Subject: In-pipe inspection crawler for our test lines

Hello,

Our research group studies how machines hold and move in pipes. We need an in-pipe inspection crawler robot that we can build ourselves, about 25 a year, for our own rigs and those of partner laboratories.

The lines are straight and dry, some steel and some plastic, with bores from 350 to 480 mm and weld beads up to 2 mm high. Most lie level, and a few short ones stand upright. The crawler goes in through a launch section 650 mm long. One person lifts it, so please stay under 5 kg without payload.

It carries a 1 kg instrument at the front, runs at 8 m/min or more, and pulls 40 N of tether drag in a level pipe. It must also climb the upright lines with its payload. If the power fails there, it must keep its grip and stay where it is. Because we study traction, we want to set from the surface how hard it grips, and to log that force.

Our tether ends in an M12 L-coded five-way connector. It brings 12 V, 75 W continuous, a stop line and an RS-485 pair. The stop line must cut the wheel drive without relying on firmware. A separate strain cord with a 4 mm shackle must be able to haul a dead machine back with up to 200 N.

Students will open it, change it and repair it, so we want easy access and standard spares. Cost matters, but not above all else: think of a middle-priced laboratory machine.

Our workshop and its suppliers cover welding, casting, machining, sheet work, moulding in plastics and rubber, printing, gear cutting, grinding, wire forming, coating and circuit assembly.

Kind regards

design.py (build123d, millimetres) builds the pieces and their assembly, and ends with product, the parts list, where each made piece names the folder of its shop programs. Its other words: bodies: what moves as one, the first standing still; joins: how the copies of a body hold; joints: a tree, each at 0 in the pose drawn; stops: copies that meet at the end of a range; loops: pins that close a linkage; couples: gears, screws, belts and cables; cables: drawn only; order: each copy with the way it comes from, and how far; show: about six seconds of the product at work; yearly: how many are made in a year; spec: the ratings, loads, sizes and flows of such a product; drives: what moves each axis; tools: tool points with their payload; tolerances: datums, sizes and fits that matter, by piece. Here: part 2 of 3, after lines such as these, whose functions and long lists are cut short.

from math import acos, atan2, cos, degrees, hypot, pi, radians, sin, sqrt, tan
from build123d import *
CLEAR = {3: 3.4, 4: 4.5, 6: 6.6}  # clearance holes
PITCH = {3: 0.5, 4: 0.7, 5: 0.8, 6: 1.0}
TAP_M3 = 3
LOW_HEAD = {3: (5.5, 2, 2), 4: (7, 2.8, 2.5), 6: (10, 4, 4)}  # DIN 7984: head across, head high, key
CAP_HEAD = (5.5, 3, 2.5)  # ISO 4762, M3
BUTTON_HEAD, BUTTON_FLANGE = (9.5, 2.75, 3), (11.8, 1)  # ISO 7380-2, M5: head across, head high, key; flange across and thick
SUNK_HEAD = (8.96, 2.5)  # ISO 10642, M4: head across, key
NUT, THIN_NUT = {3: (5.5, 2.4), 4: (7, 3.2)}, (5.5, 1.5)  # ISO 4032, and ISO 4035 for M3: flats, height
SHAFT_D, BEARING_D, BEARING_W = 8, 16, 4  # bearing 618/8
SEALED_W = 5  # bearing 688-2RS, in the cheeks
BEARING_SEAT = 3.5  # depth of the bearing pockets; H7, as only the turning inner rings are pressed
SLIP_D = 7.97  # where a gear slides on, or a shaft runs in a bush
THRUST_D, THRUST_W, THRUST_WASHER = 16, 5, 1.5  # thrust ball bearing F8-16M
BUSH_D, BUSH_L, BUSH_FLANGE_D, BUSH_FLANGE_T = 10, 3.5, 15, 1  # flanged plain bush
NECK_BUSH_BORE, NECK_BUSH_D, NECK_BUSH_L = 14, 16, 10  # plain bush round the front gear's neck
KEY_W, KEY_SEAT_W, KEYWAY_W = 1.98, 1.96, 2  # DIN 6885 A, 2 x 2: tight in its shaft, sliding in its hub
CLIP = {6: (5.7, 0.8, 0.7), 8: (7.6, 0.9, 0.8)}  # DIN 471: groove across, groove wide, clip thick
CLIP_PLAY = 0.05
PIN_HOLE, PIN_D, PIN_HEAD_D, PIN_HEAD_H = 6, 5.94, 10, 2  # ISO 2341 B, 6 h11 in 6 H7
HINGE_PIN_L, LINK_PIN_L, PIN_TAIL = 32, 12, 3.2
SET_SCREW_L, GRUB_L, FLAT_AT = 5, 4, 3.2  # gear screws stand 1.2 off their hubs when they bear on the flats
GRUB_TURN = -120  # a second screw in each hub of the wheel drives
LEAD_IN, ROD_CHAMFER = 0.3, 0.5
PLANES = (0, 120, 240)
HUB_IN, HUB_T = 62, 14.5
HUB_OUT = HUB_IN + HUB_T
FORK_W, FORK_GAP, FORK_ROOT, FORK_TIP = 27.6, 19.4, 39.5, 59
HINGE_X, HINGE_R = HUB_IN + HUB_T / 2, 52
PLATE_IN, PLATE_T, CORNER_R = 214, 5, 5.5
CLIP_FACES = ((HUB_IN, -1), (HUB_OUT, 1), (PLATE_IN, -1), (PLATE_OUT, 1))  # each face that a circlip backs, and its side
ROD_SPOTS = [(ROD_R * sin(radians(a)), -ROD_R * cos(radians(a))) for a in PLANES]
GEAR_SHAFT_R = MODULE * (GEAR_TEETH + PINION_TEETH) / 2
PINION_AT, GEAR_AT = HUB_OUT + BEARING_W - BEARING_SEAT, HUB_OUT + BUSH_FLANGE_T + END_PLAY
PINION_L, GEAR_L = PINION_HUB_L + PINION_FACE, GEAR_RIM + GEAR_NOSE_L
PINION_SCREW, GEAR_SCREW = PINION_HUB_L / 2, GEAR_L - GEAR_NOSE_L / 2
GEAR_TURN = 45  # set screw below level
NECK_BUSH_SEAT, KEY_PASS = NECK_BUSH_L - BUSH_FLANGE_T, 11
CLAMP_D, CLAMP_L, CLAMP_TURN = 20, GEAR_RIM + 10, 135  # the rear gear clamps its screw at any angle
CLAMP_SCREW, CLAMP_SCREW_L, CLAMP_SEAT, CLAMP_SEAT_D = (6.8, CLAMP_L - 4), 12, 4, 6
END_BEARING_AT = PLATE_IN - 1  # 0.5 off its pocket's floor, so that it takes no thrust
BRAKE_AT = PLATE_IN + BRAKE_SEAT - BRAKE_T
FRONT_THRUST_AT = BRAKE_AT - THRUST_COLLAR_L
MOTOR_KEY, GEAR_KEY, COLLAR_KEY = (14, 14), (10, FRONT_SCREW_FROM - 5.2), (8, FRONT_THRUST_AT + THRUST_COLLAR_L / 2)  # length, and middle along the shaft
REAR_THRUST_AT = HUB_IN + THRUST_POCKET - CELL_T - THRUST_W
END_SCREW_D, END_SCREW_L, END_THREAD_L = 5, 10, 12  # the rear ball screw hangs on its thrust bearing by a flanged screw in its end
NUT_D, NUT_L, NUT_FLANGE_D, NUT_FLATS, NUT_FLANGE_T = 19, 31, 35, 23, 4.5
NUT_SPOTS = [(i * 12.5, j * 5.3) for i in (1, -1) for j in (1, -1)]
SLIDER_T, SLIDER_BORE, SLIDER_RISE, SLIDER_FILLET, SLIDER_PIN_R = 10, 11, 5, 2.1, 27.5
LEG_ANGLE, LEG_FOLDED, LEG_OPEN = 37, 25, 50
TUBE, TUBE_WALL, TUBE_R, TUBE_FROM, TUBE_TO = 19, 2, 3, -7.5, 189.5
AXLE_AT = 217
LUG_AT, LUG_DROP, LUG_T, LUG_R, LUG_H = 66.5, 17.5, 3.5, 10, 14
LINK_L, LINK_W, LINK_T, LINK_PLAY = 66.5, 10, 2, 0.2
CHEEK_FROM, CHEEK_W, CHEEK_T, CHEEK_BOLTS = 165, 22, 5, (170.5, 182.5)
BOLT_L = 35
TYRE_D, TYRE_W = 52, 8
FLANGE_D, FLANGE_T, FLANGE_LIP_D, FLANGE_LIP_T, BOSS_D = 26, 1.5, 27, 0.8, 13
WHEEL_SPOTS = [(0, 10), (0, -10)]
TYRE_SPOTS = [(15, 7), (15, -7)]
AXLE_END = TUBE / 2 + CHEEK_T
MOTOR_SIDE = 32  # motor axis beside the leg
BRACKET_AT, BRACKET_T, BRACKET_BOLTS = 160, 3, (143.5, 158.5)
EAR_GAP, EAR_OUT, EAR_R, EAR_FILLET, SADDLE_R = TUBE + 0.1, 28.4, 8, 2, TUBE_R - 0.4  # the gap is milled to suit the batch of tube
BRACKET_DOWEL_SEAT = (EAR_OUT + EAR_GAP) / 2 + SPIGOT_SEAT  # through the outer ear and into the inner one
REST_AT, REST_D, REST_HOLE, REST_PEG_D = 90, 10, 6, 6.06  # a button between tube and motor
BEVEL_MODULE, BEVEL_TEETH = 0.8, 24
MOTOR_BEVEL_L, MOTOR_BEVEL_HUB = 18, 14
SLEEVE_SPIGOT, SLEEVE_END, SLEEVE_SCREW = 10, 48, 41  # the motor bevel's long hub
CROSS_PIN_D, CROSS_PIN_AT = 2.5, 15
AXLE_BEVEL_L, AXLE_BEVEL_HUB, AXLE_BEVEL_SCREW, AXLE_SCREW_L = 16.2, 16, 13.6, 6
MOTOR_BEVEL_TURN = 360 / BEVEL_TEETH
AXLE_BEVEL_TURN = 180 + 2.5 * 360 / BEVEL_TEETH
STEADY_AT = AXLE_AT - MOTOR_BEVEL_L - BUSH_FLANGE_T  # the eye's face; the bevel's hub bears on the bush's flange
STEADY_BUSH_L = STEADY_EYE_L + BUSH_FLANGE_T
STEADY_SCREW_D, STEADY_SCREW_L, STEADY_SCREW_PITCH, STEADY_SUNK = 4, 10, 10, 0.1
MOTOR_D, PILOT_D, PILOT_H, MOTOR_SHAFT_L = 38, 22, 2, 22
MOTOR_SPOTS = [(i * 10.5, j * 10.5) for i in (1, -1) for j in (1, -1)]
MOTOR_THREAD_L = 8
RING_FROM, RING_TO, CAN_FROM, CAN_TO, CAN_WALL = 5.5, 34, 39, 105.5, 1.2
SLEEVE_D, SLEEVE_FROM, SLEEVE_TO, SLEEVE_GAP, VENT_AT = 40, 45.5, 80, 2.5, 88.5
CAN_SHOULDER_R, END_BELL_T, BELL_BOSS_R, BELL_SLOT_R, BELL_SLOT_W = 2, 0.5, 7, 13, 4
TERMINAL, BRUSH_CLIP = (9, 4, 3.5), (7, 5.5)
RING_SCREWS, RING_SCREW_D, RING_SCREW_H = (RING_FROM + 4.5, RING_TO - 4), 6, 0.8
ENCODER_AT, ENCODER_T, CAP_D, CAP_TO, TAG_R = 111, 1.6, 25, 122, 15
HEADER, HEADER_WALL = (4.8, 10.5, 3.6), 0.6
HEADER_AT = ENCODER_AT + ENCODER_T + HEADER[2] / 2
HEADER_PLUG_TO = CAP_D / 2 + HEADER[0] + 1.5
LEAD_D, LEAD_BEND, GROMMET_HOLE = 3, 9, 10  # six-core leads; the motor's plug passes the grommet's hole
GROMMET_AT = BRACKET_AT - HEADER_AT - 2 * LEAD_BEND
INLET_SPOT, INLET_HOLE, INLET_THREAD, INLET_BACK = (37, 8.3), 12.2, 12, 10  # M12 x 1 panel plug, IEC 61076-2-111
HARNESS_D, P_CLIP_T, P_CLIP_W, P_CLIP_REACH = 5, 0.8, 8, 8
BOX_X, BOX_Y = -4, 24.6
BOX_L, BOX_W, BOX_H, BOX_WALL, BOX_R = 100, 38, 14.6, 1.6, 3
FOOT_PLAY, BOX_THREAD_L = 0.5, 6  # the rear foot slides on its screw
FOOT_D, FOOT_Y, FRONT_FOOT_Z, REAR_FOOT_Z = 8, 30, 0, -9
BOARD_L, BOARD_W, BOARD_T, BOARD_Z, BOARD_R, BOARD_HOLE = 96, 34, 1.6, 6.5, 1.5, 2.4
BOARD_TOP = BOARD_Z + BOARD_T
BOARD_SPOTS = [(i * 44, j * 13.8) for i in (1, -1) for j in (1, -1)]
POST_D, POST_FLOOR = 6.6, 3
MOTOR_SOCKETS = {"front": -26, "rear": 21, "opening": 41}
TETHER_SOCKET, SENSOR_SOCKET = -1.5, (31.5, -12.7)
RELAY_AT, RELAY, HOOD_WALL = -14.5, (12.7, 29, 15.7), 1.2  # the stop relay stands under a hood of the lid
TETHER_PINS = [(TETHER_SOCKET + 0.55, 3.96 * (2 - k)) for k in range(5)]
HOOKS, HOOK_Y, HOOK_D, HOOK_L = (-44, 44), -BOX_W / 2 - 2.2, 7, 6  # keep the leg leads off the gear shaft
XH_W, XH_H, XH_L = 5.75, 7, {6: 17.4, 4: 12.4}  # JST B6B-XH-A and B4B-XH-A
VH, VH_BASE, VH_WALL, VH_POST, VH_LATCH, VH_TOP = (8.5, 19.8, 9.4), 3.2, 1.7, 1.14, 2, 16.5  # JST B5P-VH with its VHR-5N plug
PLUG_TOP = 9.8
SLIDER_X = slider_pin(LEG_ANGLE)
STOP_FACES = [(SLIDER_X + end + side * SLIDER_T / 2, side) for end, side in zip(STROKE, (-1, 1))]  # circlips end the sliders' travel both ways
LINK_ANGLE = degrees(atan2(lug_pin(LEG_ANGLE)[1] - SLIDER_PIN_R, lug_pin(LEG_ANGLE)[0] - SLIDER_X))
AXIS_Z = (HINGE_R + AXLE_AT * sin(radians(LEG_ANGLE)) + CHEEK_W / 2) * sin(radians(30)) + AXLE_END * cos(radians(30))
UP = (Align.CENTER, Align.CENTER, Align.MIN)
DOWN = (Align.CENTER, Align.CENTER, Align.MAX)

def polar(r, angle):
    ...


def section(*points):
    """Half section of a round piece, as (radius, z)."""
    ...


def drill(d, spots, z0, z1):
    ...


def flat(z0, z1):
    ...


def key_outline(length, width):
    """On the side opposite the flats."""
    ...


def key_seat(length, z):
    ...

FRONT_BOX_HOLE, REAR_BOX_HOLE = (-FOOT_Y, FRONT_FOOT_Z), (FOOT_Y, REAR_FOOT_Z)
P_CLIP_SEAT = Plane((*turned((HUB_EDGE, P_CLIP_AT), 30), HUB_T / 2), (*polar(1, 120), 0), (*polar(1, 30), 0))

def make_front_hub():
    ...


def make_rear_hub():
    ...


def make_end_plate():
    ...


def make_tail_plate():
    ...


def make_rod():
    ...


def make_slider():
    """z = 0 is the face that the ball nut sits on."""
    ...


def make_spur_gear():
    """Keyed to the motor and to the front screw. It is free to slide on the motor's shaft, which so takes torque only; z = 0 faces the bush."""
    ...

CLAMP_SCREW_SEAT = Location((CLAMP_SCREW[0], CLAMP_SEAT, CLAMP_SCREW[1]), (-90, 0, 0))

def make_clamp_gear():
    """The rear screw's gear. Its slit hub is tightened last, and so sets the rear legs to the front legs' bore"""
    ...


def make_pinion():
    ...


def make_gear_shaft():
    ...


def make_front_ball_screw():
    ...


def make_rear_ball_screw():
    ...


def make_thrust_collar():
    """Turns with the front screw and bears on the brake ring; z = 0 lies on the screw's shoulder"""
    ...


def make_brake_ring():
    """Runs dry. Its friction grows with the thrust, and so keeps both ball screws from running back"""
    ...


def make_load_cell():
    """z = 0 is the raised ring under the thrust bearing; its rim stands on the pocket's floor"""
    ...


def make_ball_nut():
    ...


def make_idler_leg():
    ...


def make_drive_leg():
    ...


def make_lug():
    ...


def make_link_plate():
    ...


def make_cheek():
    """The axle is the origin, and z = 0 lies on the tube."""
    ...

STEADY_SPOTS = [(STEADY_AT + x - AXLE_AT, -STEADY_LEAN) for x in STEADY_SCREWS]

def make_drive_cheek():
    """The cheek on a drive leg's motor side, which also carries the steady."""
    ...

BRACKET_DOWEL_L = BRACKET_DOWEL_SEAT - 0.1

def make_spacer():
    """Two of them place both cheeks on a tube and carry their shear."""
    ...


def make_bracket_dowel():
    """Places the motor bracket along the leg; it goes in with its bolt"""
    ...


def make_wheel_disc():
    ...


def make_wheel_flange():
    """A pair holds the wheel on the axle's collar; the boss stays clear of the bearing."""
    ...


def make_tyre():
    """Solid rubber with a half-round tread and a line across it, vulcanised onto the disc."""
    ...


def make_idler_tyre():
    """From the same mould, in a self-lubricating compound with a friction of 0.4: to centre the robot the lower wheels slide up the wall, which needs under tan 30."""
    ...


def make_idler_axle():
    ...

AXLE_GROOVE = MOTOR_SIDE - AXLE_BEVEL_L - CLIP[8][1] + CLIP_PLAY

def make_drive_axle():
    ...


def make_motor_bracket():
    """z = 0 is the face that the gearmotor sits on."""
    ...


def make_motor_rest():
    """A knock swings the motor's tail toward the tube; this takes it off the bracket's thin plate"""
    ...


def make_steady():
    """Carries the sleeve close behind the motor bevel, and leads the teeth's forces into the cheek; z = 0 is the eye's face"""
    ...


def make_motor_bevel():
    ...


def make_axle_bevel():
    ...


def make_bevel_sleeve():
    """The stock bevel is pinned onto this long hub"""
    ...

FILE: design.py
# ======== Gearmotor, bought as one unit
def make_gearhead():
    """Front and rear flange on the gear train."""
    r, core, pilot = MOTOR_D / 2, MOTOR_D / 2 - 1.5, PILOT_D / 2 - 0.02
    with BuildPart() as head:
        revolve(section((0, PILOT_H), (pilot - LEAD_IN, PILOT_H), (pilot, PILOT_H - LEAD_IN), (pilot, 0), (r, 0), (r, -RING_FROM),
                        (core, -RING_FROM), (core, -RING_TO), (r, -RING_TO), (r, -CAN_FROM), (0, -CAN_FROM)), Axis.Z)
        drill(SHAFT_D + 0.1, [(0, 0)], -12, PILOT_H)
        drill(BEARING_D, [(0, 0)], PILOT_H - 0.8, PILOT_H)
        drill(TAP_M3, MOTOR_SPOTS, -MOTOR_THREAD_L, 0)
    return head.part


def make_front_bearing():
    """The black face of the gearhead's bearing, with its retaining ring."""
    r, bore, floor = BEARING_D / 2, SHAFT_D / 2 + 0.05, PILOT_H - 0.8
    with BuildPart() as face:
        revolve(section((bore, floor), (r, floor), (r, PILOT_H), (r - 1, PILOT_H), (r - 1, floor + 0.3), (bore + 1.5, floor + 0.3), (bore + 1.5, PILOT_H + 0.2), (bore, PILOT_H + 0.2)), Axis.Z)
    return face.part


RING_SCREW_SEATS = [Location((MOTOR_D / 2 - RING_SCREW_H, 0, -z), (0, 90, 0)) for z in RING_SCREWS]


def make_gear_ring():
    """The gearhead's steel ring, with the seats of its two sunk screws."""
    with BuildPart() as ring:
        with Locations((0, 0, -RING_TO)):
            Cylinder(MOTOR_D / 2, RING_TO - RING_FROM, align=UP)
        drill(MOTOR_D - 3, [(0, 0)], -RING_TO, 0)
        with Locations(*RING_SCREW_SEATS):
            Cylinder(RING_SCREW_D / 2, 2 * RING_SCREW_H, align=UP, mode=Mode.SUBTRACT)
    return ring.part


def make_ring_screw():
    with BuildPart() as head:
        Cylinder(RING_SCREW_D / 2 - 0.1, RING_SCREW_H, align=UP)
        key_socket(1.5, RING_SCREW_H, RING_SCREW_H - 0.2)
    return head.part


def make_motor_can():
    """The can with its split flux ring, and the steel end bell."""
    r, s, bell = MOTOR_D / 2, SLEEVE_D / 2, END_BELL_T - CAN_TO
    with BuildPart() as can:
        revolve(section((0, -CAN_FROM), (r, -CAN_FROM), (r, -CAN_TO), (BELL_BOSS_R, -CAN_TO), (BELL_BOSS_R, bell), (r - CAN_WALL, bell), (r - CAN_WALL, -SLEEVE_TO), (0, -SLEEVE_TO)), Axis.Z)
        fillet(can.edges().group_by(Axis.Z)[-1], CAN_SHOULDER_R)
        with BuildSketch(Plane.XY.offset(-SLEEVE_TO)):
            Circle(s)
            Rectangle(SLEEVE_GAP, SLEEVE_D, align=(Align.CENTER, Align.MIN), mode=Mode.SUBTRACT)
        extrude(amount=SLEEVE_TO - SLEEVE_FROM)
        for a in (0, 90, 180, 270):
            side = Plane(origin=(*polar(12, a), 0), x_dir=(*polar(1, a + 90), 0), z_dir=(*polar(1, a), 0))
            with BuildSketch(side):
                with Locations((0, -VENT_AT)):
                    SlotOverall(19, 7.3)
            extrude(amount=r, mode=Mode.SUBTRACT)
        with Locations((0, 0, -CAN_FROM)):
            with PolarLocations(r, 4):
                Box(2, 3, 2.2, align=DOWN, mode=Mode.SUBTRACT)
        with Locations((r, 0, -CAN_TO)):
            Box(6, *BRUSH_CLIP, align=UP, mode=Mode.SUBTRACT)
        with BuildSketch(Plane.XY.offset(-CAN_TO)):
            for a in (0, 180):
                SlotArc(CenterArc((0, 0), BELL_SLOT_R, a - 40, 80, mode=Mode.PRIVATE), BELL_SLOT_W)
            with Locations((0, TAG_R - 0.5), (0, 0.5 - TAG_R)):
                Rectangle(*TERMINAL[:2])
        extrude(amount=END_BELL_T, mode=Mode.SUBTRACT)
    return can.part


def make_brush_holder():
    r, back = MOTOR_D / 2 - CAN_WALL, END_BELL_T - CAN_TO
    with BuildPart() as holder:
        revolve(section((0, -SLEEVE_TO), (r, -SLEEVE_TO), (r, back), (BELL_BOSS_R, back), (BELL_BOSS_R, -ENCODER_AT), (0, -ENCODER_AT)), Axis.Z)
        with Locations((MOTOR_D / 2, 0, -CAN_TO)):
            Box(6, *BRUSH_CLIP, align=UP, mode=Mode.SUBTRACT)
    return holder.part


def make_brush_clip():
    with BuildPart() as clip:
        with Locations((MOTOR_D / 2 - 1.5, 0, -CAN_TO)):
            Box(3, *BRUSH_CLIP, align=UP)
            with Locations((1.5, 0, 0)):
                Box(3, 4, 4, align=UP, mode=Mode.SUBTRACT)
    return clip.part


def make_terminal():
    """The white collar round one of the motor's two tags."""
    with BuildPart() as collar:
        with Locations((0, TAG_R - 0.5, END_BELL_T - CAN_TO)):
            Box(*TERMINAL, align=DOWN)
            with Locations((0, 1, 0)):
                Box(5, 3, TERMINAL[2], align=DOWN, mode=Mode.SUBTRACT)
    return collar.part


def make_motor_tag():
    with BuildPart() as tag:
        with Locations((0, TAG_R, -ENCODER_AT)):
            Box(3, 0.8, ENCODER_AT - CAN_TO + END_BELL_T, align=UP)
    return tag.part


def make_encoder_board():
    with BuildPart() as board:
        with Locations((0, 0, -ENCODER_AT)):
            Cylinder(MOTOR_D / 2 - 0.5, ENCODER_T, align=DOWN)
    return board.part


def make_encoder_cap():
    r, back = CAP_D / 2, ENCODER_AT + ENCODER_T
    with BuildPart() as cap:
        revolve(section((0, -back), (r, -back), (r, 2.8 - CAP_TO), (r - 0.3, 2.5 - CAP_TO), (r, 2.2 - CAP_TO),
                        (r, 0.4 - CAP_TO), (r - 0.4, -CAP_TO), (0, -CAP_TO)), Axis.Z)
    return cap.part


OUTWARD = (Align.MIN, Align.CENTER, Align.CENTER)


def header_room(to, play, mode):
    """The room in the encoder's header, with its key way."""
    _, long, high = HEADER
    start = CAP_D / 2 + 2 * HEADER_WALL
    with Locations((start, 0, -HEADER_AT)):
        Box(to - start, long - 2 * HEADER_WALL - play, high - 2 * HEADER_WALL - play, align=OUTWARD, mode=mode)
        with Locations((0, 3, HEADER_WALL - high / 2)):
            Box(to - start, 1 - play, HEADER_WALL - play, align=OUTWARD, mode=mode)


def make_encoder_header():
    with BuildPart() as header:
        with Locations((CAP_D / 2, 0, -HEADER_AT)):
            Box(*HEADER, align=OUTWARD)
        header_room(HEADER_PLUG_TO, 0, Mode.SUBTRACT)
    return header.part


def make_encoder_plug():
    with BuildPart() as plug:
        header_room(HEADER_PLUG_TO, 0.1, Mode.ADD)
        with Locations((HEADER_PLUG_TO, 0, -HEADER_AT)):
            with GridLocations(0, 1.5, 1, 6):
                Box(3, 1, 1.4, mode=Mode.SUBTRACT)
    return plug.part


def motor_shaft():
    r = SLIP_D / 2
    return section((0, -11.9), (r, -11.9), (r, MOTOR_SHAFT_L - 0.5), (r - 0.5, MOTOR_SHAFT_L), (0, MOTOR_SHAFT_L))


def make_wheel_motor_shaft():
    with BuildPart() as shaft:
        revolve(motor_shaft(), Axis.Z)
        flat(MOTOR_SHAFT_L - 12, MOTOR_SHAFT_L)
    return shaft.part


def make_opening_motor_shaft():
    with BuildPart() as shaft:
        revolve(motor_shaft(), Axis.Z)
        key_seat(*MOTOR_KEY)
    return shaft.part


# ======== Driver box
def windows():
    """Middle, width and length of each plug's window; the tether plug's latch has 2.5 to swing out."""
    latch = VH_LATCH + 2
    return [*[((x, 0), XH_W + 1, XH_L[6] + 1) for x in MOTOR_SOCKETS.values()], (SENSOR_SOCKET, XH_L[4] + 1, XH_W + 1),
            ((TETHER_SOCKET + latch / 2, 0), VH[0] + 1 + latch, VH[1] + 1)]


def make_driver_box():
    front = Location((-HUB_IN - BOX_X, -FRONT_FOOT_Z, FOOT_Y - BOX_Y), (0, -90, 0))
    rear = Location((HUB_IN - FOOT_PLAY - BOX_X, -REAR_FOOT_Z, FOOT_Y - BOX_Y), (0, 90, 0))
    with BuildPart() as box:
        with BuildSketch():
            RectangleRounded(BOX_L, BOX_W, BOX_R)
        extrude(amount=BOX_H)
        for foot, hole in ((front, 4), (rear, CLEAR[3])):  # an M3 heat-set insert in front
            with Locations(foot):
                Cylinder(FOOT_D / 2, 20, align=DOWN)
                Cylinder(hole / 2, 7, align=DOWN, mode=Mode.SUBTRACT)
        with BuildSketch():
            with Locations(*[(x, HOOK_Y) for x in HOOKS]):
                Circle(HOOK_D / 2)
                Circle(LEAD_D / 2 + 0.2, mode=Mode.SUBTRACT)
                Rectangle(0.8 * LEAD_D, HOOK_D, align=(Align.CENTER, Align.MAX), mode=Mode.SUBTRACT)
        extrude(amount=HOOK_L)
        with BuildSketch(Plane.XY.offset(BOX_WALL)):
            RectangleRounded(BOX_L - 2 * BOX_WALL, BOX_W - 2 * BOX_WALL, BOX_R - BOX_WALL)
        extrude(amount=BOX_H, mode=Mode.SUBTRACT)
        with Locations(*[(x, y, 0) for x, y in BOARD_SPOTS]):
            Cylinder(POST_D / 2, BOARD_Z, align=UP)
        with Locations(*[(x, side * (BOARD_W / 2 - 0.2), 0) for x in (*MOTOR_SOCKETS.values(), TETHER_SOCKET) for side in (1, -1)]):
            Box(4, 2.4, BOARD_Z, align=UP)  # ledges take the push on each plug
        drill(1.8, BOARD_SPOTS, 1, BOARD_Z)
    return box.part


LID_VENTS = [x - k for x in MOTOR_SOCKETS.values() for k in (6, 9, 12)]  # over the bridges


def make_box_lid():
    """z = 0 lies on the box's rim; the posts clamp the board."""
    drop = BOX_H - BOARD_TOP
    room = (RELAY[0] + 1, RELAY[1] + 1, RELAY[2] + 1 - drop)
    with BuildPart() as lid:
        with BuildSketch():
            RectangleRounded(BOX_L, BOX_W, BOX_R)
            for middle, wide, long in windows():
                with Locations(middle):
                    Rectangle(wide, long, mode=Mode.SUBTRACT)
            with Locations(*[(x, 0) for x in LID_VENTS]):
                SlotOverall(14, 1.5, rotation=90, mode=Mode.SUBTRACT)
        extrude(amount=BOX_WALL)
        with Locations((RELAY_AT, 0, 0)):
            Box(room[0] + 2 * HOOD_WALL, room[1] + 2 * HOOD_WALL, room[2] + HOOD_WALL, align=UP)
            Box(*room, align=UP, mode=Mode.SUBTRACT)
        with Locations(*[(x, y, 0) for x, y in BOARD_SPOTS]):
            Cylinder(POST_D / 2, drop, align=DOWN)
        drill(4.6, BOARD_SPOTS, POST_FLOOR - drop, BOX_WALL)
        drill(BOARD_HOLE, BOARD_SPOTS, -drop, 0)
    return lid.part


def make_driver_board():
    with BuildPart() as board:
        with BuildSketch():
            RectangleRounded(BOARD_L, BOARD_W, BOARD_R)
        extrude(amount=BOARD_T)
        drill(BOARD_HOLE, BOARD_SPOTS, 0, BOARD_T)
        drill(1.7, TETHER_PINS, 0, BOARD_T)
    return board.part


def xh_keys(ways, x):
    return [(x, side * (XH_L[ways] / 2 - 2.7), 0) for side in (1, -1)]


def make_xh_socket(ways):
    with BuildPart() as socket:
        Box(XH_W, XH_L[ways], XH_H, align=UP)
        with Locations((0, 0, 2)):
            Box(XH_W - 1.5, XH_L[ways] - 1.5, XH_H, align=UP, mode=Mode.SUBTRACT)
            with Locations(*xh_keys(ways, XH_W / 2)):
                Box(2, 1.2, XH_H, align=UP, mode=Mode.SUBTRACT)
    return socket.part


def make_xh_plug(ways):
    with BuildPart() as plug:
        with Locations((0, 0, 2)):
            Box(XH_W - 1.6, XH_L[ways] - 1.6, PLUG_TOP - 2, align=UP)
            with Locations(*xh_keys(ways, XH_W / 2 - 0.6)):
                Box(1, 1, PLUG_TOP - 2, align=UP)
    return plug.part


VH_POSTS = [(x - TETHER_SOCKET, y, VH_BASE) for x, y in TETHER_PINS]
TOWARD_BOARD = (Align.MAX, Align.CENTER, Align.MIN)


def make_tether_socket():
    """An open header, with its locking wall toward +x."""
    wide, long, high = VH
    with BuildPart() as socket:
        Box(wide, long, VH_BASE, align=UP)
        with Locations((wide / 2, 0, 0)):
            Box(VH_WALL, long - 4, high, align=TOWARD_BOARD)
        with Locations(*VH_POSTS):
            Box(VH_POST, VH_POST, high - VH_BASE, align=UP)
    return socket.part


def make_tether_plug():
    wide, long, high = VH
    with BuildPart() as plug:
        with Locations((wide / 2 - VH_WALL - 0.1, 0, VH_BASE)):
            Box(wide - VH_WALL - 0.1, long, VH_TOP - VH_BASE, align=TOWARD_BOARD)
        with Locations((wide / 2 + VH_LATCH, 0, 5)):
            Box(VH_LATCH - 0.1, 5, VH_TOP - 5, align=TOWARD_BOARD)  # the latch, without its hook
        with Locations((wide / 2 + VH_LATCH, 0, high + 0.5)):
            Box(VH_LATCH + VH_WALL + 1, 5, 2, align=TOWARD_BOARD)
        with Locations(*VH_POSTS):
            Box(VH_POST - 0.04, VH_POST - 0.04, high, align=UP, mode=Mode.SUBTRACT)  # spring contacts
    return plug.part


INLET_L, INLET_NUT = PLATE_T + 13, (14, 3)


def make_tether_inlet():
    """z = 0 bears on the plate's inner face; the tether's coupling screws onto the free thread."""
    with BuildPart() as inlet:
        with BuildSketch():
            RegularPolygon(7.5, 6, major_radius=False)
        extrude(amount=-3)
        Cylinder(INLET_THREAD / 2, INLET_BACK, align=DOWN)
        Cylinder(INLET_THREAD / 2, INLET_L, align=UP)
        drill(9, [(0, 0)], INLET_L - 8, INLET_L)
        with Locations((0, 0, INLET_L - 8)):
            with PolarLocations(2.6, 5):
                Cylinder(0.75, 6.5, align=UP)
            with Locations((-4.5, 0, 0)):
                Box(1.6, 1.2, 8, align=UP)  # key
    return inlet.part


P_CLIP_LOOP = (P_CLIP_REACH, 0, P_CLIP_T + HARNESS_D / 2)


def make_p_clip():
    """The screw is the origin, and the cable runs along y."""
    with BuildPart() as clip:
        with BuildSketch(Plane.XZ):
            with Locations((P_CLIP_REACH, 0)):
                Rectangle(P_CLIP_REACH + P_CLIP_W / 2, 2 * P_CLIP_T, align=(Align.MAX, Align.MIN))
            with Locations(P_CLIP_LOOP[::2]):
                Circle(HARNESS_D / 2 + P_CLIP_T)
                Circle(HARNESS_D / 2, mode=Mode.SUBTRACT)
        extrude(amount=P_CLIP_W / 2, both=True)
        drill(CLEAR[3], [(0, 0)], 0, 2 * P_CLIP_T)
    return clip.part

# ======== Standard parts
def key_socket(key, top, depth):
    with BuildSketch(Plane.XY.offset(top - depth)) as hexagon:
        RegularPolygon(key / 2, 6, major_radius=False)
    extrude(hexagon.sketch, depth, mode=Mode.SUBTRACT)


def make_socket_screw(d, length, head, high, key):
    c, e = 0.1 * d, 0.08 * d
    with BuildPart() as screw:
        revolve(section((0, -length), (d / 2 - c, -length), (d / 2, c - length), (d / 2, 0),
                        (head / 2, 0), (head / 2, high - e), (head / 2 - e, high), (0, high)), Axis.Z)
        key_socket(key, high, 0.7 * high)
    return screw.part


def make_low_screw(d, length):
    return make_socket_screw(d, length, *LOW_HEAD[d])


def make_end_screw():
    r, c, (head, high, key), (flange, thick) = END_SCREW_D / 2, 0.1 * END_SCREW_D, BUTTON_HEAD, BUTTON_FLANGE
    with BuildPart() as screw:
        with BuildSketch(Plane.XZ):
            with BuildLine():
                Polyline((r, high), (0, high), (0, -END_SCREW_L), (r - c, -END_SCREW_L), (r, c - END_SCREW_L), (r, 0), (flange / 2, 0), (flange / 2, thick), (head / 2, thick))
                RadiusArc((head / 2, thick), (r, high), -END_SCREW_D)
            make_face()
        revolve(axis=Axis.Z)
        key_socket(key, high, 0.7 * high)
    return screw.part


def make_steady_screw():
    """z = 0 is the top of its countersunk head."""
    r, c, (head, key) = STEADY_SCREW_D / 2, 0.1 * STEADY_SCREW_D, SUNK_HEAD
    with BuildPart() as screw:
        revolve(section((0, -STEADY_SCREW_L), (r - c, -STEADY_SCREW_L), (r, c - STEADY_SCREW_L), (r, r - head / 2), (head / 2, 0), (0, 0)), Axis.Z)
        key_socket(key, 0, 0.7 * key)
    return screw.part


def make_key(length):
    """It lies in its seat, about the shaft's axis."""
    with BuildPart() as key:
        extrude(key_outline(length, KEY_W), KEY_W, dir=(-1, 0, 0))
    return key.part


def make_grub_screw():
    with BuildPart() as screw:
        revolve(section((0, -GRUB_L), (1.15, -GRUB_L), (1.5, 0.36 - GRUB_L), (1.5, 0), (0, 0)), Axis.Z)
        key_socket(1.5, 0, 1.5)
    return screw.part


def make_lid_screw():
    with BuildPart() as screw:
        revolve(section((0, -9.5), (0.2, -9.5), (1.1, -7.74), (1.1, 0), (2.1, 0), (2.1, 1.06), (1.4, 1.83), (0, 1.83)), Axis.Z)
        with Locations((0, 0, 1.83)):
            Box(2, 0.5, 1, align=DOWN, mode=Mode.SUBTRACT)
            Box(0.5, 2, 1, align=DOWN, mode=Mode.SUBTRACT)
    return screw.part


def hexagon_nut(flats, high):
    c = flats * 0.062
    with BuildPart() as nut:
        with BuildSketch():
            RegularPolygon(flats / 2, 6, major_radius=False)
        extrude(amount=high)
        revolve(section((0, 0), (flats / 2, 0), (0.58 * flats, c), (0.58 * flats, high - c), (flats / 2, high), (0, high)), Axis.Z, mode=Mode.INTERSECT)
    return nut.part


def make_nut(d, flats, high):
    with BuildPart() as nut:
        add(hexagon_nut(flats, high))
        Hole(d / 2)
    return nut.part


def make_cap_nut():
    with BuildPart() as nut:
        add(hexagon_nut(10, 4.8))
        Cylinder(4.75, 7.25, align=UP)
        with Locations((0, 0, 7.25)):
            Sphere(4.75, 0, 90, align=UP)
        drill(6, [(0, 0)], 0, 7.2)
    return nut.part


def make_insert():
    with BuildPart() as insert:
        Cylinder(2, 4, align=DOWN)
        Hole(1.5)
    return insert.part


def make_clevis_pin(length):
    r, h = PIN_D / 2, PIN_HEAD_D / 2
    with BuildPart() as pin:
        revolve(section((0, -length), (r - 0.8, -length), (r, 1.4 - length), (r, 0), (h, 0), (h, PIN_HEAD_H - 0.8), (h - 0.8, PIN_HEAD_H), (0, PIN_HEAD_H)), Axis.Z)
        with Locations(Location((0, 0, PIN_TAIL - length), (0, 90, 0))):
            Cylinder(0.8, PIN_HOLE, mode=Mode.SUBTRACT)
    return pin.part


def make_split_pin():
    """As opened, through a 6 mm pin"""
    with BuildPart() as pin:
        Cylinder(0.7, 7.2, rotation=(0, 90, 0))
        with BuildSketch():
            with Locations((4.4, 0)):
                Circle(1.3)
                Circle(0.6, mode=Mode.SUBTRACT)
            with Locations((-3.4, 0)):
                Rectangle(0.7, 4)
        extrude(amount=0.6, both=True)
    return pin.part


def make_circlip(size):
    d, _, thick = CLIP[size]
    r, lug = d / 2, 0.4 * size
    with BuildPart() as clip:
        with BuildSketch():
            with Locations((0, -0.25)):
                Circle(r + 0.17 * size)
            with Locations((1.15, r + lug - 1), (-1.15, r + lug - 1)):
                Circle(1)
                Rectangle(2, lug - 0.7, align=(Align.CENTER, Align.MAX))
                Circle(0.5, mode=Mode.SUBTRACT)
            Circle(r, mode=Mode.SUBTRACT)
            Rectangle(0.5, size * 2, align=(Align.CENTER, Align.MIN), mode=Mode.SUBTRACT)
        extrude(amount=thick)
    return clip.part


def tube(d, bore, length):
    with BuildPart() as ring:
        Cylinder(d / 2, length, align=UP)
        Hole(bore / 2)
    return ring.part


def make_outer_ring():
    with BuildPart() as ring:
        revolve(section((6.85, 0), (7.8, 0), (BEARING_D / 2, 0.2), (BEARING_D / 2, BEARING_W - 0.2), (7.8, BEARING_W), (6.85, BEARING_W)), Axis.Z)
    return ring.part


def make_inner_ring():
    return tube(10.3, SHAFT_D, BEARING_W)


def make_ball_cage():
    with BuildPart() as cage:
        with Locations((0, 0, BEARING_W / 2)):
            Torus(6, 0.3)
            with PolarLocations(6, 9, 20):
                Sphere(0.84, rotation=(0, 0, 90))
    return cage.part


def make_sealed_outer_ring():
    """With the rubber seal that is sunk into each of its faces."""
    r, rim, lip, sunk = BEARING_D / 2, 7.1, 5.2, 0.2
    half = [(lip, sunk), (rim, sunk), (rim, 0), (r - 0.2, 0), (r, 0.2)]
    with BuildPart() as ring:
        revolve(section(*half, *[(x, SEALED_W - z) for x, z in half[::-1]]), Axis.Z)
    return ring.part


def make_sealed_inner_ring():
    return tube(10.3, SHAFT_D, SEALED_W)


def make_thrust_shaft_washer():
    return tube(THRUST_D - 0.2, SHAFT_D, THRUST_WASHER)


def make_thrust_housing_washer():
    """With the cage of balls."""
    r, bore, cage, back = THRUST_D / 2, SHAFT_D / 2 + 0.1, THRUST_WASHER + 0.02, THRUST_W - THRUST_WASHER
    with BuildPart() as washer:
        revolve(section((bore + 0.8, cage), (r - 1, cage), (r - 1, back), (r, back), (r, THRUST_W), (bore, THRUST_W), (bore, back), (bore + 0.8, back)), Axis.Z)
    return washer.part


def make_bush(length=BUSH_L, flange_d=BUSH_FLANGE_D):
    """z = 0 lies on the hub, or on the steady's eye."""
    bore, r, rim, back = SHAFT_D / 2 + 0.03, BUSH_D / 2, flange_d / 2, BUSH_FLANGE_T - length
    with BuildPart() as bush:
        revolve(section((bore, back), (r - LEAD_IN, back), (r, back + LEAD_IN), (r, 0), (rim, 0), (rim, BUSH_FLANGE_T), (bore, BUSH_FLANGE_T)), Axis.Z)
    return bush.part


def make_neck_bush():
    """z = 0 lies on its seat's floor; its other end takes the front screw's small inward thrust."""
    bore, r = NECK_BUSH_BORE / 2 + 0.03, NECK_BUSH_D / 2
    with BuildPart() as bush:
        revolve(section((bore, 0), (r - LEAD_IN, 0), (r, LEAD_IN), (r, NECK_BUSH_L), (bore, NECK_BUSH_L)), Axis.Z)
    return bush.part


def make_cross_pin():
    return tube(CROSS_PIN_D, 1.5, MOTOR_BEVEL_HUB)


def make_grommet():
    bore, r, rim, lip = LEAD_D / 2 + 0.2, GROMMET_HOLE / 2, GROMMET_HOLE / 2 + 1.2, 1
    with BuildPart() as grommet:
        revolve(section((bore, lip), (rim, lip), (rim, 0), (r, 0), (r, -TUBE_WALL), (rim, -TUBE_WALL), (rim, -TUBE_WALL - lip), (bore, -TUBE_WALL - lip)), Axis.Z)
    return grommet.part


# ======== Places
def facing(origin, z_dir, x_dir=(1, 0, 0)):
    return Location(Plane(origin, x_dir, z_dir))


def ahead(x, y=0, z=0):
    """A piece's z along x, and its x along y."""
    return facing((x, y, z), (1, 0, 0), (0, 1, 0))


def beside(x, y, side, z=0):
    """A piece's z along the hinge, toward side."""
    return facing((x, y, z), (0, side, 0))


def radial(z, r):
    """A screw that points at a gear's axis."""
    return facing((r, 0, z), (1, 0, 0), (0, 0, 1))


FLIP = Rot(180, 0, 0)
CENTRE = Pos(0, 0, AXIS_Z)
FRONT, REAR = ENDS = [CENTRE * Rot(0, 0, 180), CENTRE]  # x points outward at each end
SPOKES = [end * Rot(a, 0, 0) for end in ENDS for a in PLANES]
LEGS = [spoke * Pos(HINGE_X, 0, HINGE_R) * Rot(0, -LEG_ANGLE, 0) for spoke in SPOKES]
LINKS = [spoke * Pos(SLIDER_X, 0, SLIDER_PIN_R) * Rot(0, -LINK_ANGLE, 0) for spoke in SPOKES]
LEG_NAMES = ["front upper", "front far", "front near", "rear upper", "rear near", "rear far"]
PIN_SIDES = [1, 1, -1] * 2  # heads toward the motor, or up
DRIVEN, IDLE = [0, 3], [1, 2, 4, 5]
DRIVE_LEGS = [LEGS[k] for k in DRIVEN]
WHEELS = [leg * beside(AXLE_AT, 0, 1) for leg in LEGS]
AXLES = [leg * Pos(AXLE_AT, 0, 0) * Rot(0, -AXLE_BEVEL_TURN, 0) * beside(0, 0, 1) for leg in LEGS]
CHEEKS = [leg * beside(AXLE_AT, side * TUBE / 2, side) for leg in LEGS for side in (1, -1)]
BRACKETS = [leg * ahead(BRACKET_AT, MOTOR_SIDE) for leg in DRIVE_LEGS]
STEADIES = [leg * ahead(STEADY_AT, MOTOR_SIDE) for leg in DRIVE_LEGS]
DRIVE_CHEEKS = [2 * k for k in DRIVEN]
MOTOR_BEVELS = [b * Rot(0, 0, MOTOR_BEVEL_TURN) * Pos(0, 0, AXLE_AT - BRACKET_AT) * FLIP for b in BRACKETS]
AXLE_BEVELS = [AXLES[k] * Pos(0, 0, MOTOR_SIDE) * FLIP for k in DRIVEN]
CENTRAL = FRONT * ahead(HUB_IN)
SCREWS = [FRONT * ahead(0) * Rot(0, 0, -GEAR_TURN), REAR * ahead(0) * Rot(0, 0, 180 + GEAR_TURN)]
SPUR_GEAR, CLAMP_GEAR = SCREWS[0] * Pos(0, 0, GEAR_AT), REAR * ahead(GEAR_AT) * Rot(0, 0, CLAMP_TURN)
OPENING_SHAFT = CENTRAL * Rot(0, 0, -GEAR_TURN)
GEAR_SHAFT = FRONT * ahead(0, 0, GEAR_SHAFT_R)
PINIONS = [GEAR_SHAFT * turn * Pos(0, 0, PINION_AT) for turn in (Location(), FLIP)]
SLIDERS = [end * ahead(SLIDER_X - SLIDER_T / 2) for end in ENDS]
BOX = CENTRE * beside(BOX_X, BOX_Y, 1)
SENSOR = BOX * Pos(*SENSOR_SOCKET, BOARD_TOP) * Rot(0, 0, 90)
WHEEL_BEARINGS = [cheek * Pos(0, 0, BEARING_SEAT - SEALED_W) for cheek in CHEEKS]
BEARINGS = [end * ahead(HUB_OUT - BEARING_SEAT, 0, GEAR_SHAFT_R) for end in ENDS] + [end * ahead(END_BEARING_AT) for end in ENDS]
THRUST_BEARING, LOAD_CELL = REAR * ahead(REAR_THRUST_AT), REAR * ahead(REAR_THRUST_AT + THRUST_W)
INLET = REAR * ahead(PLATE_IN, *INLET_SPOT)
P_CLIP = REAR * ahead(HUB_IN) * Location(P_CLIP_SEAT)
LINK_OUT = LUG_T / 2 + LINK_PLAY + LINK_T
HINGE_PINS = [leg * beside(0, side * FORK_W / 2, side) for leg, side in zip(LEGS, PIN_SIDES)]
LINK_PINS = [link * beside(x, side * LINK_OUT, side) for link, side in zip(LINKS, PIN_SIDES) for x in (0, LINK_L)]
BOLTS = ([(leg * beside(x, 0, 1), AXLE_END) for leg in LEGS for x in CHEEK_BOLTS]
         + [(leg * Pos(x, 0, 0), EAR_OUT / 2) for leg in DRIVE_LEGS for x in BRACKET_BOLTS])
SET_SCREW_R = FLAT_AT + SET_SCREW_L
SECOND_SCREW = Rot(0, 0, GRUB_TURN)


def clip_places(faces, turn=0):
    return [end * ahead(face + CLIP_PLAY if side > 0 else face - CLIP_PLAY - CLIP[6][2], hand * y, z) * Rot(0, 0, hand * turn)
            for end, hand in zip(ENDS, (-1, 1)) for face, side in faces for y, z in ROD_SPOTS]


if __name__ == "__main__":
    cheek, spacer, link_plate, lug, rod = make_cheek(), make_spacer(), make_link_plate(), make_lug(), make_rod()
    drive_leg, idler_leg, drive_axle, idler_axle = make_drive_leg(), make_idler_leg(), make_drive_axle(), make_idler_axle()
    disc, flange, tyre, idler_tyre = make_wheel_disc(), make_wheel_flange(), make_tyre(), make_idler_tyre()
    slider, ball_nut, pinion = make_slider(), make_ball_nut(), make_pinion()
    sealed_outer, sealed_inner = make_sealed_outer_ring(), make_sealed_inner_ring()
    bracket, bracket_dowel, rest = make_motor_bracket(), make_bracket_dowel(), make_motor_rest()
    drive_cheek, steady, steady_bush, steady_screw = make_drive_cheek(), make_steady(), make_bush(STEADY_BUSH_L, MOTOR_BEVEL_HUB), make_steady_screw()
    motor_bevel, axle_bevel, sleeve, cross_pin = make_motor_bevel(), make_axle_bevel(), make_bevel_sleeve(), make_cross_pin()
    front_bearing, ring_screw, terminal, encoder_plug = make_front_bearing(), make_ring_screw(), make_terminal(), make_encoder_plug()
    gearhead, gear_ring, can, holder, brush_clip = make_gearhead(), make_gear_ring(), make_motor_can(), make_brush_holder(), make_brush_clip()
    encoder, cap, header, tag, wheel_shaft = make_encoder_board(), make_encoder_cap(), make_encoder_header(), make_motor_tag(), make_wheel_motor_shaft()
    outer_ring, inner_ring, cage, rod_clip, shaft_clip = make_outer_ring(), make_inner_ring(), make_ball_cage(), make_circlip(6), make_circlip(8)
    hinge_pin, link_pin, split_pin = make_clevis_pin(HINGE_PIN_L), make_clevis_pin(LINK_PIN_L), make_split_pin()
    m3 = {length: make_low_screw(3, length) for length in (SET_SCREW_L, AXLE_SCREW_L, 8, 12, 14, 20)}
    m4, bolt, cap_nut, m3_nut, m4_nut = make_low_screw(4, 20), make_low_screw(6, BOLT_L), make_cap_nut(), make_nut(3, *NUT[3]), make_nut(4, *NUT[4])
    thin_nut = make_nut(3, *THIN_NUT)
    grub, insert, lid_screw, grommet, socket, plug = make_grub_screw(), make_insert(), make_lid_screw(), make_grommet(), make_xh_socket(6), make_xh_plug(6)
    flange_out = TYRE_W / 2 + FLANGE_T
    assembly = Compound(children=[
        CENTRAL * make_front_hub(),  # Front hub-1
        REAR * ahead(HUB_IN) * make_rear_hub(),  # Rear hub-1
        FRONT * ahead(PLATE_IN) * make_end_plate(),  # End plate-1
        REAR * ahead(PLATE_IN) * make_tail_plate(),  # Tail plate-1
        *[CENTRE * ahead(0, y, z) * rod for y, z in ROD_SPOTS],  # Rod
        *[place * rod_clip for place in clip_places(CLIP_FACES)],  # Rod circlip
        *[place * rod_clip for place in clip_places(STOP_FACES, -90)],  # Stop circlip
        GEAR_SHAFT * make_gear_shaft(),  # Gear shaft-1
        *[place * pinion for place in PINIONS],  # Pinion
        *[end * ahead(PINION_AT + PINION_L + CLIP_PLAY, 0, GEAR_SHAFT_R) * shaft_clip for end in ENDS],  # Shaft circlip
        *[AXLES[k] * Pos(0, 0, AXLE_GROOVE + CLIP_PLAY) * shaft_clip for k in DRIVEN],  # Shaft circlip
        SCREWS[1] * Pos(0, 0, REAR_THRUST_AT) * FLIP * make_end_screw(),  # End screw-1
        REAR * ahead(HUB_OUT) * make_bush(),  # Bush-1
        FRONT * ahead(HUB_OUT - NECK_BUSH_SEAT) * make_neck_bush(),  # Neck bush-1
        THRUST_BEARING * make_thrust_shaft_washer(),  # Thrust shaft washer-1
        THRUST_BEARING * make_thrust_housing_washer(),  # Thrust housing washer-1
        LOAD_CELL * make_load_cell(),  # Load cell-1
        SCREWS[0] * Pos(0, 0, FRONT_THRUST_AT) * make_thrust_collar(),  # Thrust collar-1
        FRONT * ahead(BRAKE_AT) * make_brake_ring(),  # Brake ring-1
        OPENING_SHAFT * Pos(0, 0, MOTOR_KEY[1]) * make_key(MOTOR_KEY[0]),  # Motor key-1
        SCREWS[0] * Pos(0, 0, GEAR_KEY[1]) * make_key(GEAR_KEY[0]),  # Gear key-1
        SCREWS[0] * Pos(0, 0, COLLAR_KEY[1]) * make_key(COLLAR_KEY[0]),  # Collar key-1
        SPUR_GEAR * make_spur_gear(),  # Spur gear-1
        CLAMP_GEAR * make_clamp_gear(),  # Clamp gear-1
        CLAMP_GEAR * CLAMP_SCREW_SEAT * make_socket_screw(3, CLAMP_SCREW_L, *CAP_HEAD),  # Clamp screw-1
        SCREWS[0] * make_front_ball_screw(),  # Front ball screw-1
        SCREWS[1] * make_rear_ball_screw(),  # Rear ball screw-1
        SLIDERS[0] * ball_nut,  # Front ball nut-1
        SLIDERS[1] * ball_nut,  # Rear ball nut-1
        *[place * slider for place in SLIDERS],  # Slider
        *[place * Pos(x, y, SLIDER_T) * m4 for place in SLIDERS for x, y in NUT_SPOTS],  # Slider screw
        *[place * Pos(x, y, -NUT_FLANGE_T) * Rot(0, 0, 90 + degrees(atan2(y, x))) * FLIP * m4_nut for place in SLIDERS for x, y in NUT_SPOTS],  # Slider nut
        CENTRAL * gearhead,  # Opening gearhead-1
        CENTRAL * gear_ring,  # Opening gear ring-1
        CENTRAL * front_bearing,  # Opening front bearing-1
        *[CENTRAL * seat * ring_screw for seat in RING_SCREW_SEATS],  # Opening ring screw
        *[CENTRAL * Rot(0, 0, a) * terminal for a in (0, 180)],  # Opening terminal
        *[CENTRAL * Rot(0, 0, a) * tag for a in (0, 180)],  # Opening tag
        CENTRAL * can,  # Opening motor can-1
        CENTRAL * holder,  # Opening brush holder-1
        CENTRAL * brush_clip,  # Opening brush clip-1
        CENTRAL * encoder,  # Opening encoder board-1
        CENTRAL * cap,  # Opening encoder cap-1
        CENTRAL * header,  # Opening encoder header-1
        OPENING_SHAFT * make_opening_motor_shaft(),  # Opening motor shaft-1
        *[CENTRAL * Pos(x, y, HUB_T) * m3[20] for x, y in MOTOR_SPOTS],  # Hub screw
        *[end * ahead(HUB_OUT, *hole) * m3[20] for end, hole in zip(ENDS, (FRONT_BOX_HOLE, REAR_BOX_HOLE))],  # Hub screw
        *[leg * drive_leg for leg in DRIVE_LEGS],  # Drive leg
        *[LEGS[k] * idler_leg for k in IDLE],  # Idler leg
        *[leg * beside(LUG_AT, LUG_T / 2, -1, -LUG_DROP) * lug for leg in LEGS],  # Lug
        *[link * beside(0, side * (LINK_OUT - LINK_T), side) * link_plate for link in LINKS for side in (1, -1)],  # Link plate
        *[place * hinge_pin for place in HINGE_PINS],  # Hinge pin
        *[place * link_pin for place in LINK_PINS],  # Link pin
        *[place * Pos(0, 0, PIN_TAIL - HINGE_PIN_L) * split_pin for place in HINGE_PINS],  # Split pin
        *[place * Pos(0, 0, PIN_TAIL - LINK_PIN_L) * split_pin for place in LINK_PINS],  # Split pin
        *[place * cheek for n, place in enumerate(CHEEKS) if n not in DRIVE_CHEEKS],  # Cheek
        *[CHEEKS[n] * drive_cheek for n in DRIVE_CHEEKS],  # Drive cheek
        *[place * steady for place in STEADIES],  # Steady
        *[place * steady_bush for place in STEADIES],  # Steady bush
        *[CHEEKS[n] * Pos(x, y, STEADY_SUNK) * FLIP * steady_screw for n in DRIVE_CHEEKS for x, y in STEADY_SPOTS],  # Steady screw
        *[leg * beside(x, 0, 1) * spacer for leg in LEGS for x in CHEEK_BOLTS],  # Spacer
        *[leg * Pos(BRACKET_BOLTS[0], 0, EAR_OUT / 2 - BRACKET_DOWEL_SEAT + BRACKET_DOWEL_L / 2) * bracket_dowel for leg in DRIVE_LEGS],  # Bracket dowel
        *[leg * beside(REST_AT, TUBE / 2, 1) * rest for leg in DRIVE_LEGS],  # Motor rest
        *[place * Pos(0, 0, half) * bolt for place, half in BOLTS],  # Leg bolt
        *[place * Rot(0, 0, 90) * FLIP * Pos(0, 0, half) * cap_nut for place, half in BOLTS],  # Cap nut
        *[place * outer_ring for place in BEARINGS],  # Bearing outer ring
        *[place * inner_ring for place in BEARINGS],  # Bearing inner ring
        *[place * cage for place in BEARINGS],  # Bearing cage
        *[place * sealed_outer for place in WHEEL_BEARINGS],  # Sealed outer ring
        *[place * sealed_inner for place in WHEEL_BEARINGS],  # Sealed inner ring
        *[AXLES[k] * drive_axle for k in DRIVEN],  # Drive axle
        *[AXLES[k] * idler_axle for k in IDLE],  # Idler axle
        *[wheel * disc for wheel in WHEELS],  # Wheel disc
        *[WHEELS[k] * tyre for k in DRIVEN],  # Tyre
        *[WHEELS[k] * idler_tyre for k in IDLE],  # Idler tyre
        *[wheel * turn * Pos(0, 0, TYRE_W / 2) * flange for wheel in WHEELS for turn in (Location(), FLIP)],  # Wheel flange
        *[wheel * Pos(x, y, flange_out) * m3[14] for wheel in WHEELS for x, y in WHEEL_SPOTS],  # Wheel screw
        *[wheel * Pos(x, y, TYRE_W / 2) * m3[12] for wheel in WHEELS for x, y in TYRE_SPOTS],  # Tyre screw
        *[wheel * Pos(x, y, -flange_out) * FLIP * thin_nut for wheel in WHEELS for x, y in WHEEL_SPOTS],  # Wheel nut
        *[wheel * Pos(x, y, -TYRE_W / 2) * Rot(0, 0, 90 + degrees(atan2(y, x))) * FLIP * m3_nut for wheel in WHEELS for x, y in TYRE_SPOTS],  # Tyre nut
        *[place * bracket for place in BRACKETS],  # Motor bracket
        *[place * gearhead for place in BRACKETS],  # Wheel gearhead
        *[place * gear_ring for place in BRACKETS],  # Wheel gear ring
        *[place * front_bearing for place in BRACKETS],  # Wheel front bearing
        *[place * seat * ring_screw for place in BRACKETS for seat in RING_SCREW_SEATS],  # Wheel ring screw
        *[place * Rot(0, 0, a) * terminal for place in BRACKETS for a in (0, 180)],  # Wheel terminal
        *[place * Rot(0, 0, a) * tag for place in BRACKETS for a in (0, 180)],  # Wheel tag
        *[place * can for place in BRACKETS],  # Wheel motor can
        *[place * holder for place in BRACKETS],  # Wheel brush holder
        *[place * brush_clip for place in BRACKETS],  # Wheel brush clip
        *[place * encoder for place in BRACKETS],  # Wheel encoder board
        *[place * cap for place in BRACKETS],  # Wheel encoder cap
        *[place * header for place in BRACKETS],  # Wheel encoder header
        *[place * Rot(0, 0, MOTOR_BEVEL_TURN) * wheel_shaft for place in BRACKETS],  # Wheel motor shaft
        *[place * Pos(x, y, BRACKET_T) * m3[8] for place in BRACKETS for x, y in MOTOR_SPOTS],  # Motor screw
        *[place * motor_bevel for place in MOTOR_BEVELS],  # Motor bevel
        *[place * sleeve for place in MOTOR_BEVELS],  # Bevel sleeve
        *[place * Location((0, MOTOR_BEVEL_HUB / 2, CROSS_PIN_AT), (90, 0, 0)) * cross_pin for place in MOTOR_BEVELS],  # Cross pin
        *[place * axle_bevel for place in AXLE_BEVELS],  # Axle bevel
        *[place * radial(PINION_SCREW, SET_SCREW_R) * m3[SET_SCREW_L] for place in PINIONS],  # Gear screw
        *[place * radial(SLEEVE_SCREW, SET_SCREW_R) * m3[SET_SCREW_L] for place in MOTOR_BEVELS],  # Gear screw
        SPUR_GEAR * radial(GEAR_SCREW, SET_SCREW_R) * m3[SET_SCREW_L],  # Gear screw-5
        *[place * radial(AXLE_BEVEL_SCREW, FLAT_AT + AXLE_SCREW_L) * m3[AXLE_SCREW_L] for place in AXLE_BEVELS],  # Bevel screw
        *[place * SECOND_SCREW * radial(SLEEVE_SCREW, SLIP_D / 2 + GRUB_L) * grub for place in MOTOR_BEVELS],  # Grub screw
        *[place * SECOND_SCREW * radial(AXLE_BEVEL_SCREW, SLIP_D / 2 + GRUB_L) * grub for place in AXLE_BEVELS],  # Grub screw
        *[place * encoder_plug for place in (*BRACKETS, CENTRAL)],  # Encoder plug
        *[leg * beside(GROMMET_AT, TUBE / 2, 1) * grommet for leg in DRIVE_LEGS],  # Grommet
        BOX * make_driver_box(),  # Driver box-1
        BOX * Pos(0, 0, BOARD_Z) * make_driver_board(),  # Driver board-1
        BOX * Pos(0, 0, BOX_H) * make_box_lid(),  # Box lid-1
        FRONT * ahead(HUB_IN, *FRONT_BOX_HOLE) * insert,  # Insert-1
        *[BOX * Pos(x, y, BOARD_TOP + POST_FLOOR) * lid_screw for x, y in BOARD_SPOTS],  # Lid screw
        *[BOX * Pos(x, 0, BOARD_TOP) * socket for x in MOTOR_SOCKETS.values()],  # Motor socket
        *[BOX * Pos(x, 0, BOARD_TOP) * plug for x in MOTOR_SOCKETS.values()],  # Motor plug
        SENSOR * make_xh_socket(4),  # Sensor socket-1
        SENSOR * make_xh_plug(4),  # Sensor plug-1
        BOX * Pos(TETHER_SOCKET, 0, BOARD_TOP) * make_tether_socket(),  # Tether socket-1
        BOX * Pos(TETHER_SOCKET, 0, BOARD_TOP) * make_tether_plug(),  # Tether plug-1

        INLET * make_tether_inlet(),  # Tether inlet-1
        INLET * Pos(0, 0, PLATE_T) * make_nut(INLET_THREAD, *INLET_NUT),  # Inlet nut-1
        P_CLIP * make_p_clip(),  # P-clip-1
        P_CLIP * Pos(0, 0, 2 * P_CLIP_T) * m3[8],  # Clip screw-1
    ])


# ======== Product
def copies(piece, *numbers):
    return [f"{piece}-{n}" for n in numbers]


def pair(piece, k):
    """The two copies that belong to leg, wheel or link k."""
    return copies(piece, 2 * k + 1, 2 * k + 2)


def four(piece, k):
    return copies(piece, *range(4 * k + 1, 4 * k + 5))


def at(place, *point):
    return [round(v, 4) for v in (place * Pos(*(point or (0, 0, 0)))).position]


def way(place, *vector):
    return [round(v, 6) for v in (place * Pos(*vector)).position - place.position]


def made(folder, material, finish):
    return {"folder": folder, "material": material, "finish": finish}


def low_screw(d, length):
    """All screws shake or turn, and so come with a DIN 267-28 patch."""
    return {"bought": f"DIN 7984 low-head socket screw M{d}x{length}, with locking patch", "material": "stainless steel 304", "finish": "stainless steel",
            "threads": [thread(True, d, PITCH[d], (0, 0, 0), (0, 0, -length))]}


def thread(male, d, pitch, start, end):
    return {"male": male, "d": d, "pitch": pitch, "from": [round(v, 3) for v in start], "to": [round(v, 3) for v in end]}


def mitre_gear(holes):
    """Steel, as the teeth see 190 MPa, more than brass bears for long."""
    return {"bought": f"stock mitre gear, module {BEVEL_MODULE}, {BEVEL_TEETH} teeth, hardened and yellow-plated, bore 8 H7, with {holes}", "material": "steel C45", "finish": "brass"}


def gearmotor(role, ratio, shaft):
    name = f"DC gear motor 12 V 2 A, 38 mm, {ratio}:1, {shaft} shaft, with magnetic encoder"
    parts = {"gearhead": ("aluminium 6061-T6", "#c9c9c6 paint", 190), "gear ring": ("steel", "stainless steel", 45), "motor can": ("steel", "nickel", 270),
             "brush holder": ("PA6", "#2a2a2a plastic", 55), "brush clip": ("PA6", "white plastic", 0.1), "encoder board": ("FR4", "#b01c1c plastic", 4),
             "encoder cap": ("ABS", "#303030 plastic", 10), "encoder header": ("PA6", "white plastic", 0.3), "motor shaft": ("steel", "steel", 13),
             "front bearing": ("steel", "blackened steel", 1), "ring screw": ("steel", "zinc steel", 0.2), "terminal": ("PA6", "white plastic", 0.1),
             "tag": ("brass C260", "brass", 0.1)}
    unit = {f"{role} {part}": {"bought": name, "material": material, "finish": finish, "grams": grams} for part, (material, finish, grams) in parts.items()}
    unit[f"{role} gearhead"]["threads"] = [thread(False, 3, PITCH[3], (x, y, 0), (x, y, -MOTOR_THREAD_L)) for x, y in MOTOR_SPOTS]
    return unit


def motor_case(role, n):
    single = ("gearhead", "gear ring", "front bearing", "motor can", "brush holder", "brush clip", "encoder board", "encoder cap", "encoder header")
    return [f"{role} {part}-{n}" for part in single] + [copy for part in ("ring screw", "terminal", "tag") for copy in pair(f"{role} {part}", n - 1)]


ALU, RED, SILVER, STEEL = "aluminium 6061-T6", "#d01c1c paint", "#c3cde0 aluminium", "stainless steel"
pieces = {
    "Front hub": made("front_hub", ALU, RED),
    "Rear hub": made("rear_hub", ALU, RED),
    "End plate": made("end_plate", ALU, RED),
    "Tail plate": made("tail_plate", ALU, RED),
    "Slider": made("slider", ALU, RED),
    "Cheek": made("cheek", ALU, RED),
    "Drive cheek": made("drive_cheek", ALU, RED),
    "Rod": made("rod", "hardened shaft steel", STEEL),  # stock guide shafting in the stainless grade X46Cr13
    "Gear shaft": made("gear_shaft", "stainless steel 303", STEEL),
    "Drive axle": made("drive_axle", "stainless steel 303", STEEL),
    "Idler axle": made("idler_axle", "stainless steel 303", STEEL),
    "Spur gear": made("spur_gear", "brass C360", "brass"),
    "Pinion": made("pinion", "brass C360", "brass"),
    "Clamp gear": made("clamp_gear", "brass C360", "brass"),
    "Thrust collar": made("thrust_collar", "stainless steel 303", STEEL),
    "Brake ring": made("brake_ring", "phenolic laminate", "#6b4a2b plastic"),
    "Bevel sleeve": made("bevel_sleeve", "brass C360", "brass"),
    "Steady": made("steady", "brass C360", "brass"),
    "Drive leg": made("drive_leg", "aluminium 6063-T6", SILVER),
    "Idler leg": made("idler_leg", "aluminium 6063-T6", SILVER),
    "Lug": made("lug", ALU, SILVER),
    "Link plate": made("link_plate", ALU, SILVER),
    "Spacer": made("spacer", "stainless steel 303", STEEL),
    "Bracket dowel": made("bracket_dowel", "stainless steel 303", STEEL),
    "Motor rest": made("motor_rest", "acetal (POM)", "#c9c9c6 plastic"),
    "Motor bracket": made("motor_bracket", "aluminium 7075-T6", "aluminium"),
    "Wheel disc": made("wheel_disc", ALU, "aluminium"),
    "Wheel flange": made("wheel_flange", "PA12", "#c9c9c6 plastic"),
    "Tyre": made("tyre", "rubber NR", "black rubber"),
    "Idler tyre": made("idler_tyre", "rubber NBR", "black rubber"),
    "Driver box": made("driver_box", "PA12", "#55585c plastic"),
    "Box lid": made("box_lid", "PA12", "#55585c plastic"),
    "Driver board": made("driver_board", "FR4", "green plastic"),
    **gearmotor("Opening", 144, "keyed"),
    **gearmotor("Wheel", 49, "flatted"),
    **{f"{end} ball {part}": {"bought": f"rolled ball screw 10 x 6, {hand} hand, with flanged nut and machined ends",
                              "material": "hardened shaft steel", "finish": "steel", "grams": grams}
       for end, hand, screw in (("Front", "right", 72), ("Rear", "left", 81)) for part, grams in (("screw", screw), ("nut", 60))},
    **{f"Bearing {part}": {"bought": "ball bearing 618/8 C3, 8 x 16 x 4", "material": "bearing steel 100Cr6", "finish": "steel", "grams": grams}
       for part, grams in (("outer ring", 1.6), ("inner ring", 1.1), ("cage", 0.3))},
    # 0.59 kN static; beside a bevel it carries 310 N at the rated torque and 390 N at the peak
    **{f"Sealed {part}": {"bought": "sealed ball bearing 688-2RS C3, 8 x 16 x 5, greased for life", "material": "bearing steel 100Cr6", "finish": "steel", "grams": grams}
       for part, grams in (("outer ring", 2.6), ("inner ring", 1.3))},
    **{f"Thrust {side} washer": {"bought": "thrust ball bearing F8-16M, 8 x 16 x 5, 5 kN static", "material": "bearing steel 100Cr6", "finish": "steel", "grams": grams}
       for side, grams in (("shaft", 1.6), ("housing", 2.4))},
    "Bush": {"bought": "flanged polymer plain bush 8 x 10 x 3.5, flange 15 x 1", "material": "PA6", "finish": "#55585c plastic"},
    "Steady bush": {"bought": f"flanged polymer plain bush 8 x 10 x {STEADY_BUSH_L}, flange {MOTOR_BEVEL_HUB} x 1, for soft shafts", "material": "acetal (POM)", "finish": "#d4af37 plastic"},
    "Neck bush": {"bought": "polymer plain bush 14 x 16 x 10", "material": "PA6", "finish": "#55585c plastic"},
    "Load cell": {"bought": "ring load cell 2 kN, 20 x 8.5 x 5, 350 ohm bridge, 2 mV/V, with lead", "material": "stainless steel 420", "finish": STEEL, "grams": 9},
    **{f"{role} key": {"bought": f"parallel key DIN 6885 A 2x2x{length}", "material": "steel C45", "finish": "steel"}
       for role, (length, _) in (("Motor", MOTOR_KEY), ("Gear", GEAR_KEY), ("Collar", COLLAR_KEY))},
    "Motor bevel": mitre_gear("a 2.5 mm cross hole"),
    "Axle bevel": {**mitre_gear("two M3 holes"),
                   "threads": [thread(False, 3, PITCH[3], *[(*polar(d / 2, turn), AXLE_BEVEL_SCREW) for d in (AXLE_BEVEL_HUB, SHAFT_D)]) for turn in (0, GRUB_TURN)]},
    "Cross pin": {"bought": "spring pin ISO 8752 2.5x14", "material": "spring steel", "finish": "steel"},
    "Hinge pin": {"bought": "clevis pin ISO 2341 B 6x32", "material": "stainless steel 304", "finish": STEEL},
    "Link pin": {"bought": "clevis pin ISO 2341 B 6x12", "material": "stainless steel 304", "finish": STEEL},
    "Split pin": {"bought": "split pin ISO 1234 1.6x10", "material": "stainless steel 304", "finish": STEEL, "flexible": True},
    "Rod circlip": {"bought": "circlip DIN 471 6x0.7", "material": "stainless spring steel 301", "finish": STEEL, "flexible": True},
    "Stop circlip": {"bought": "circlip DIN 471 6x0.7", "material": "stainless spring steel 301", "finish": STEEL, "flexible": True},
    "Shaft circlip": {"bought": "circlip DIN 471 8x0.8", "material": "stainless spring steel 301", "finish": STEEL, "flexible": True},
    "Leg bolt": low_screw(6, BOLT_L),
    "Slider screw": low_screw(4, 20),
    "Hub screw": low_screw(3, 20),
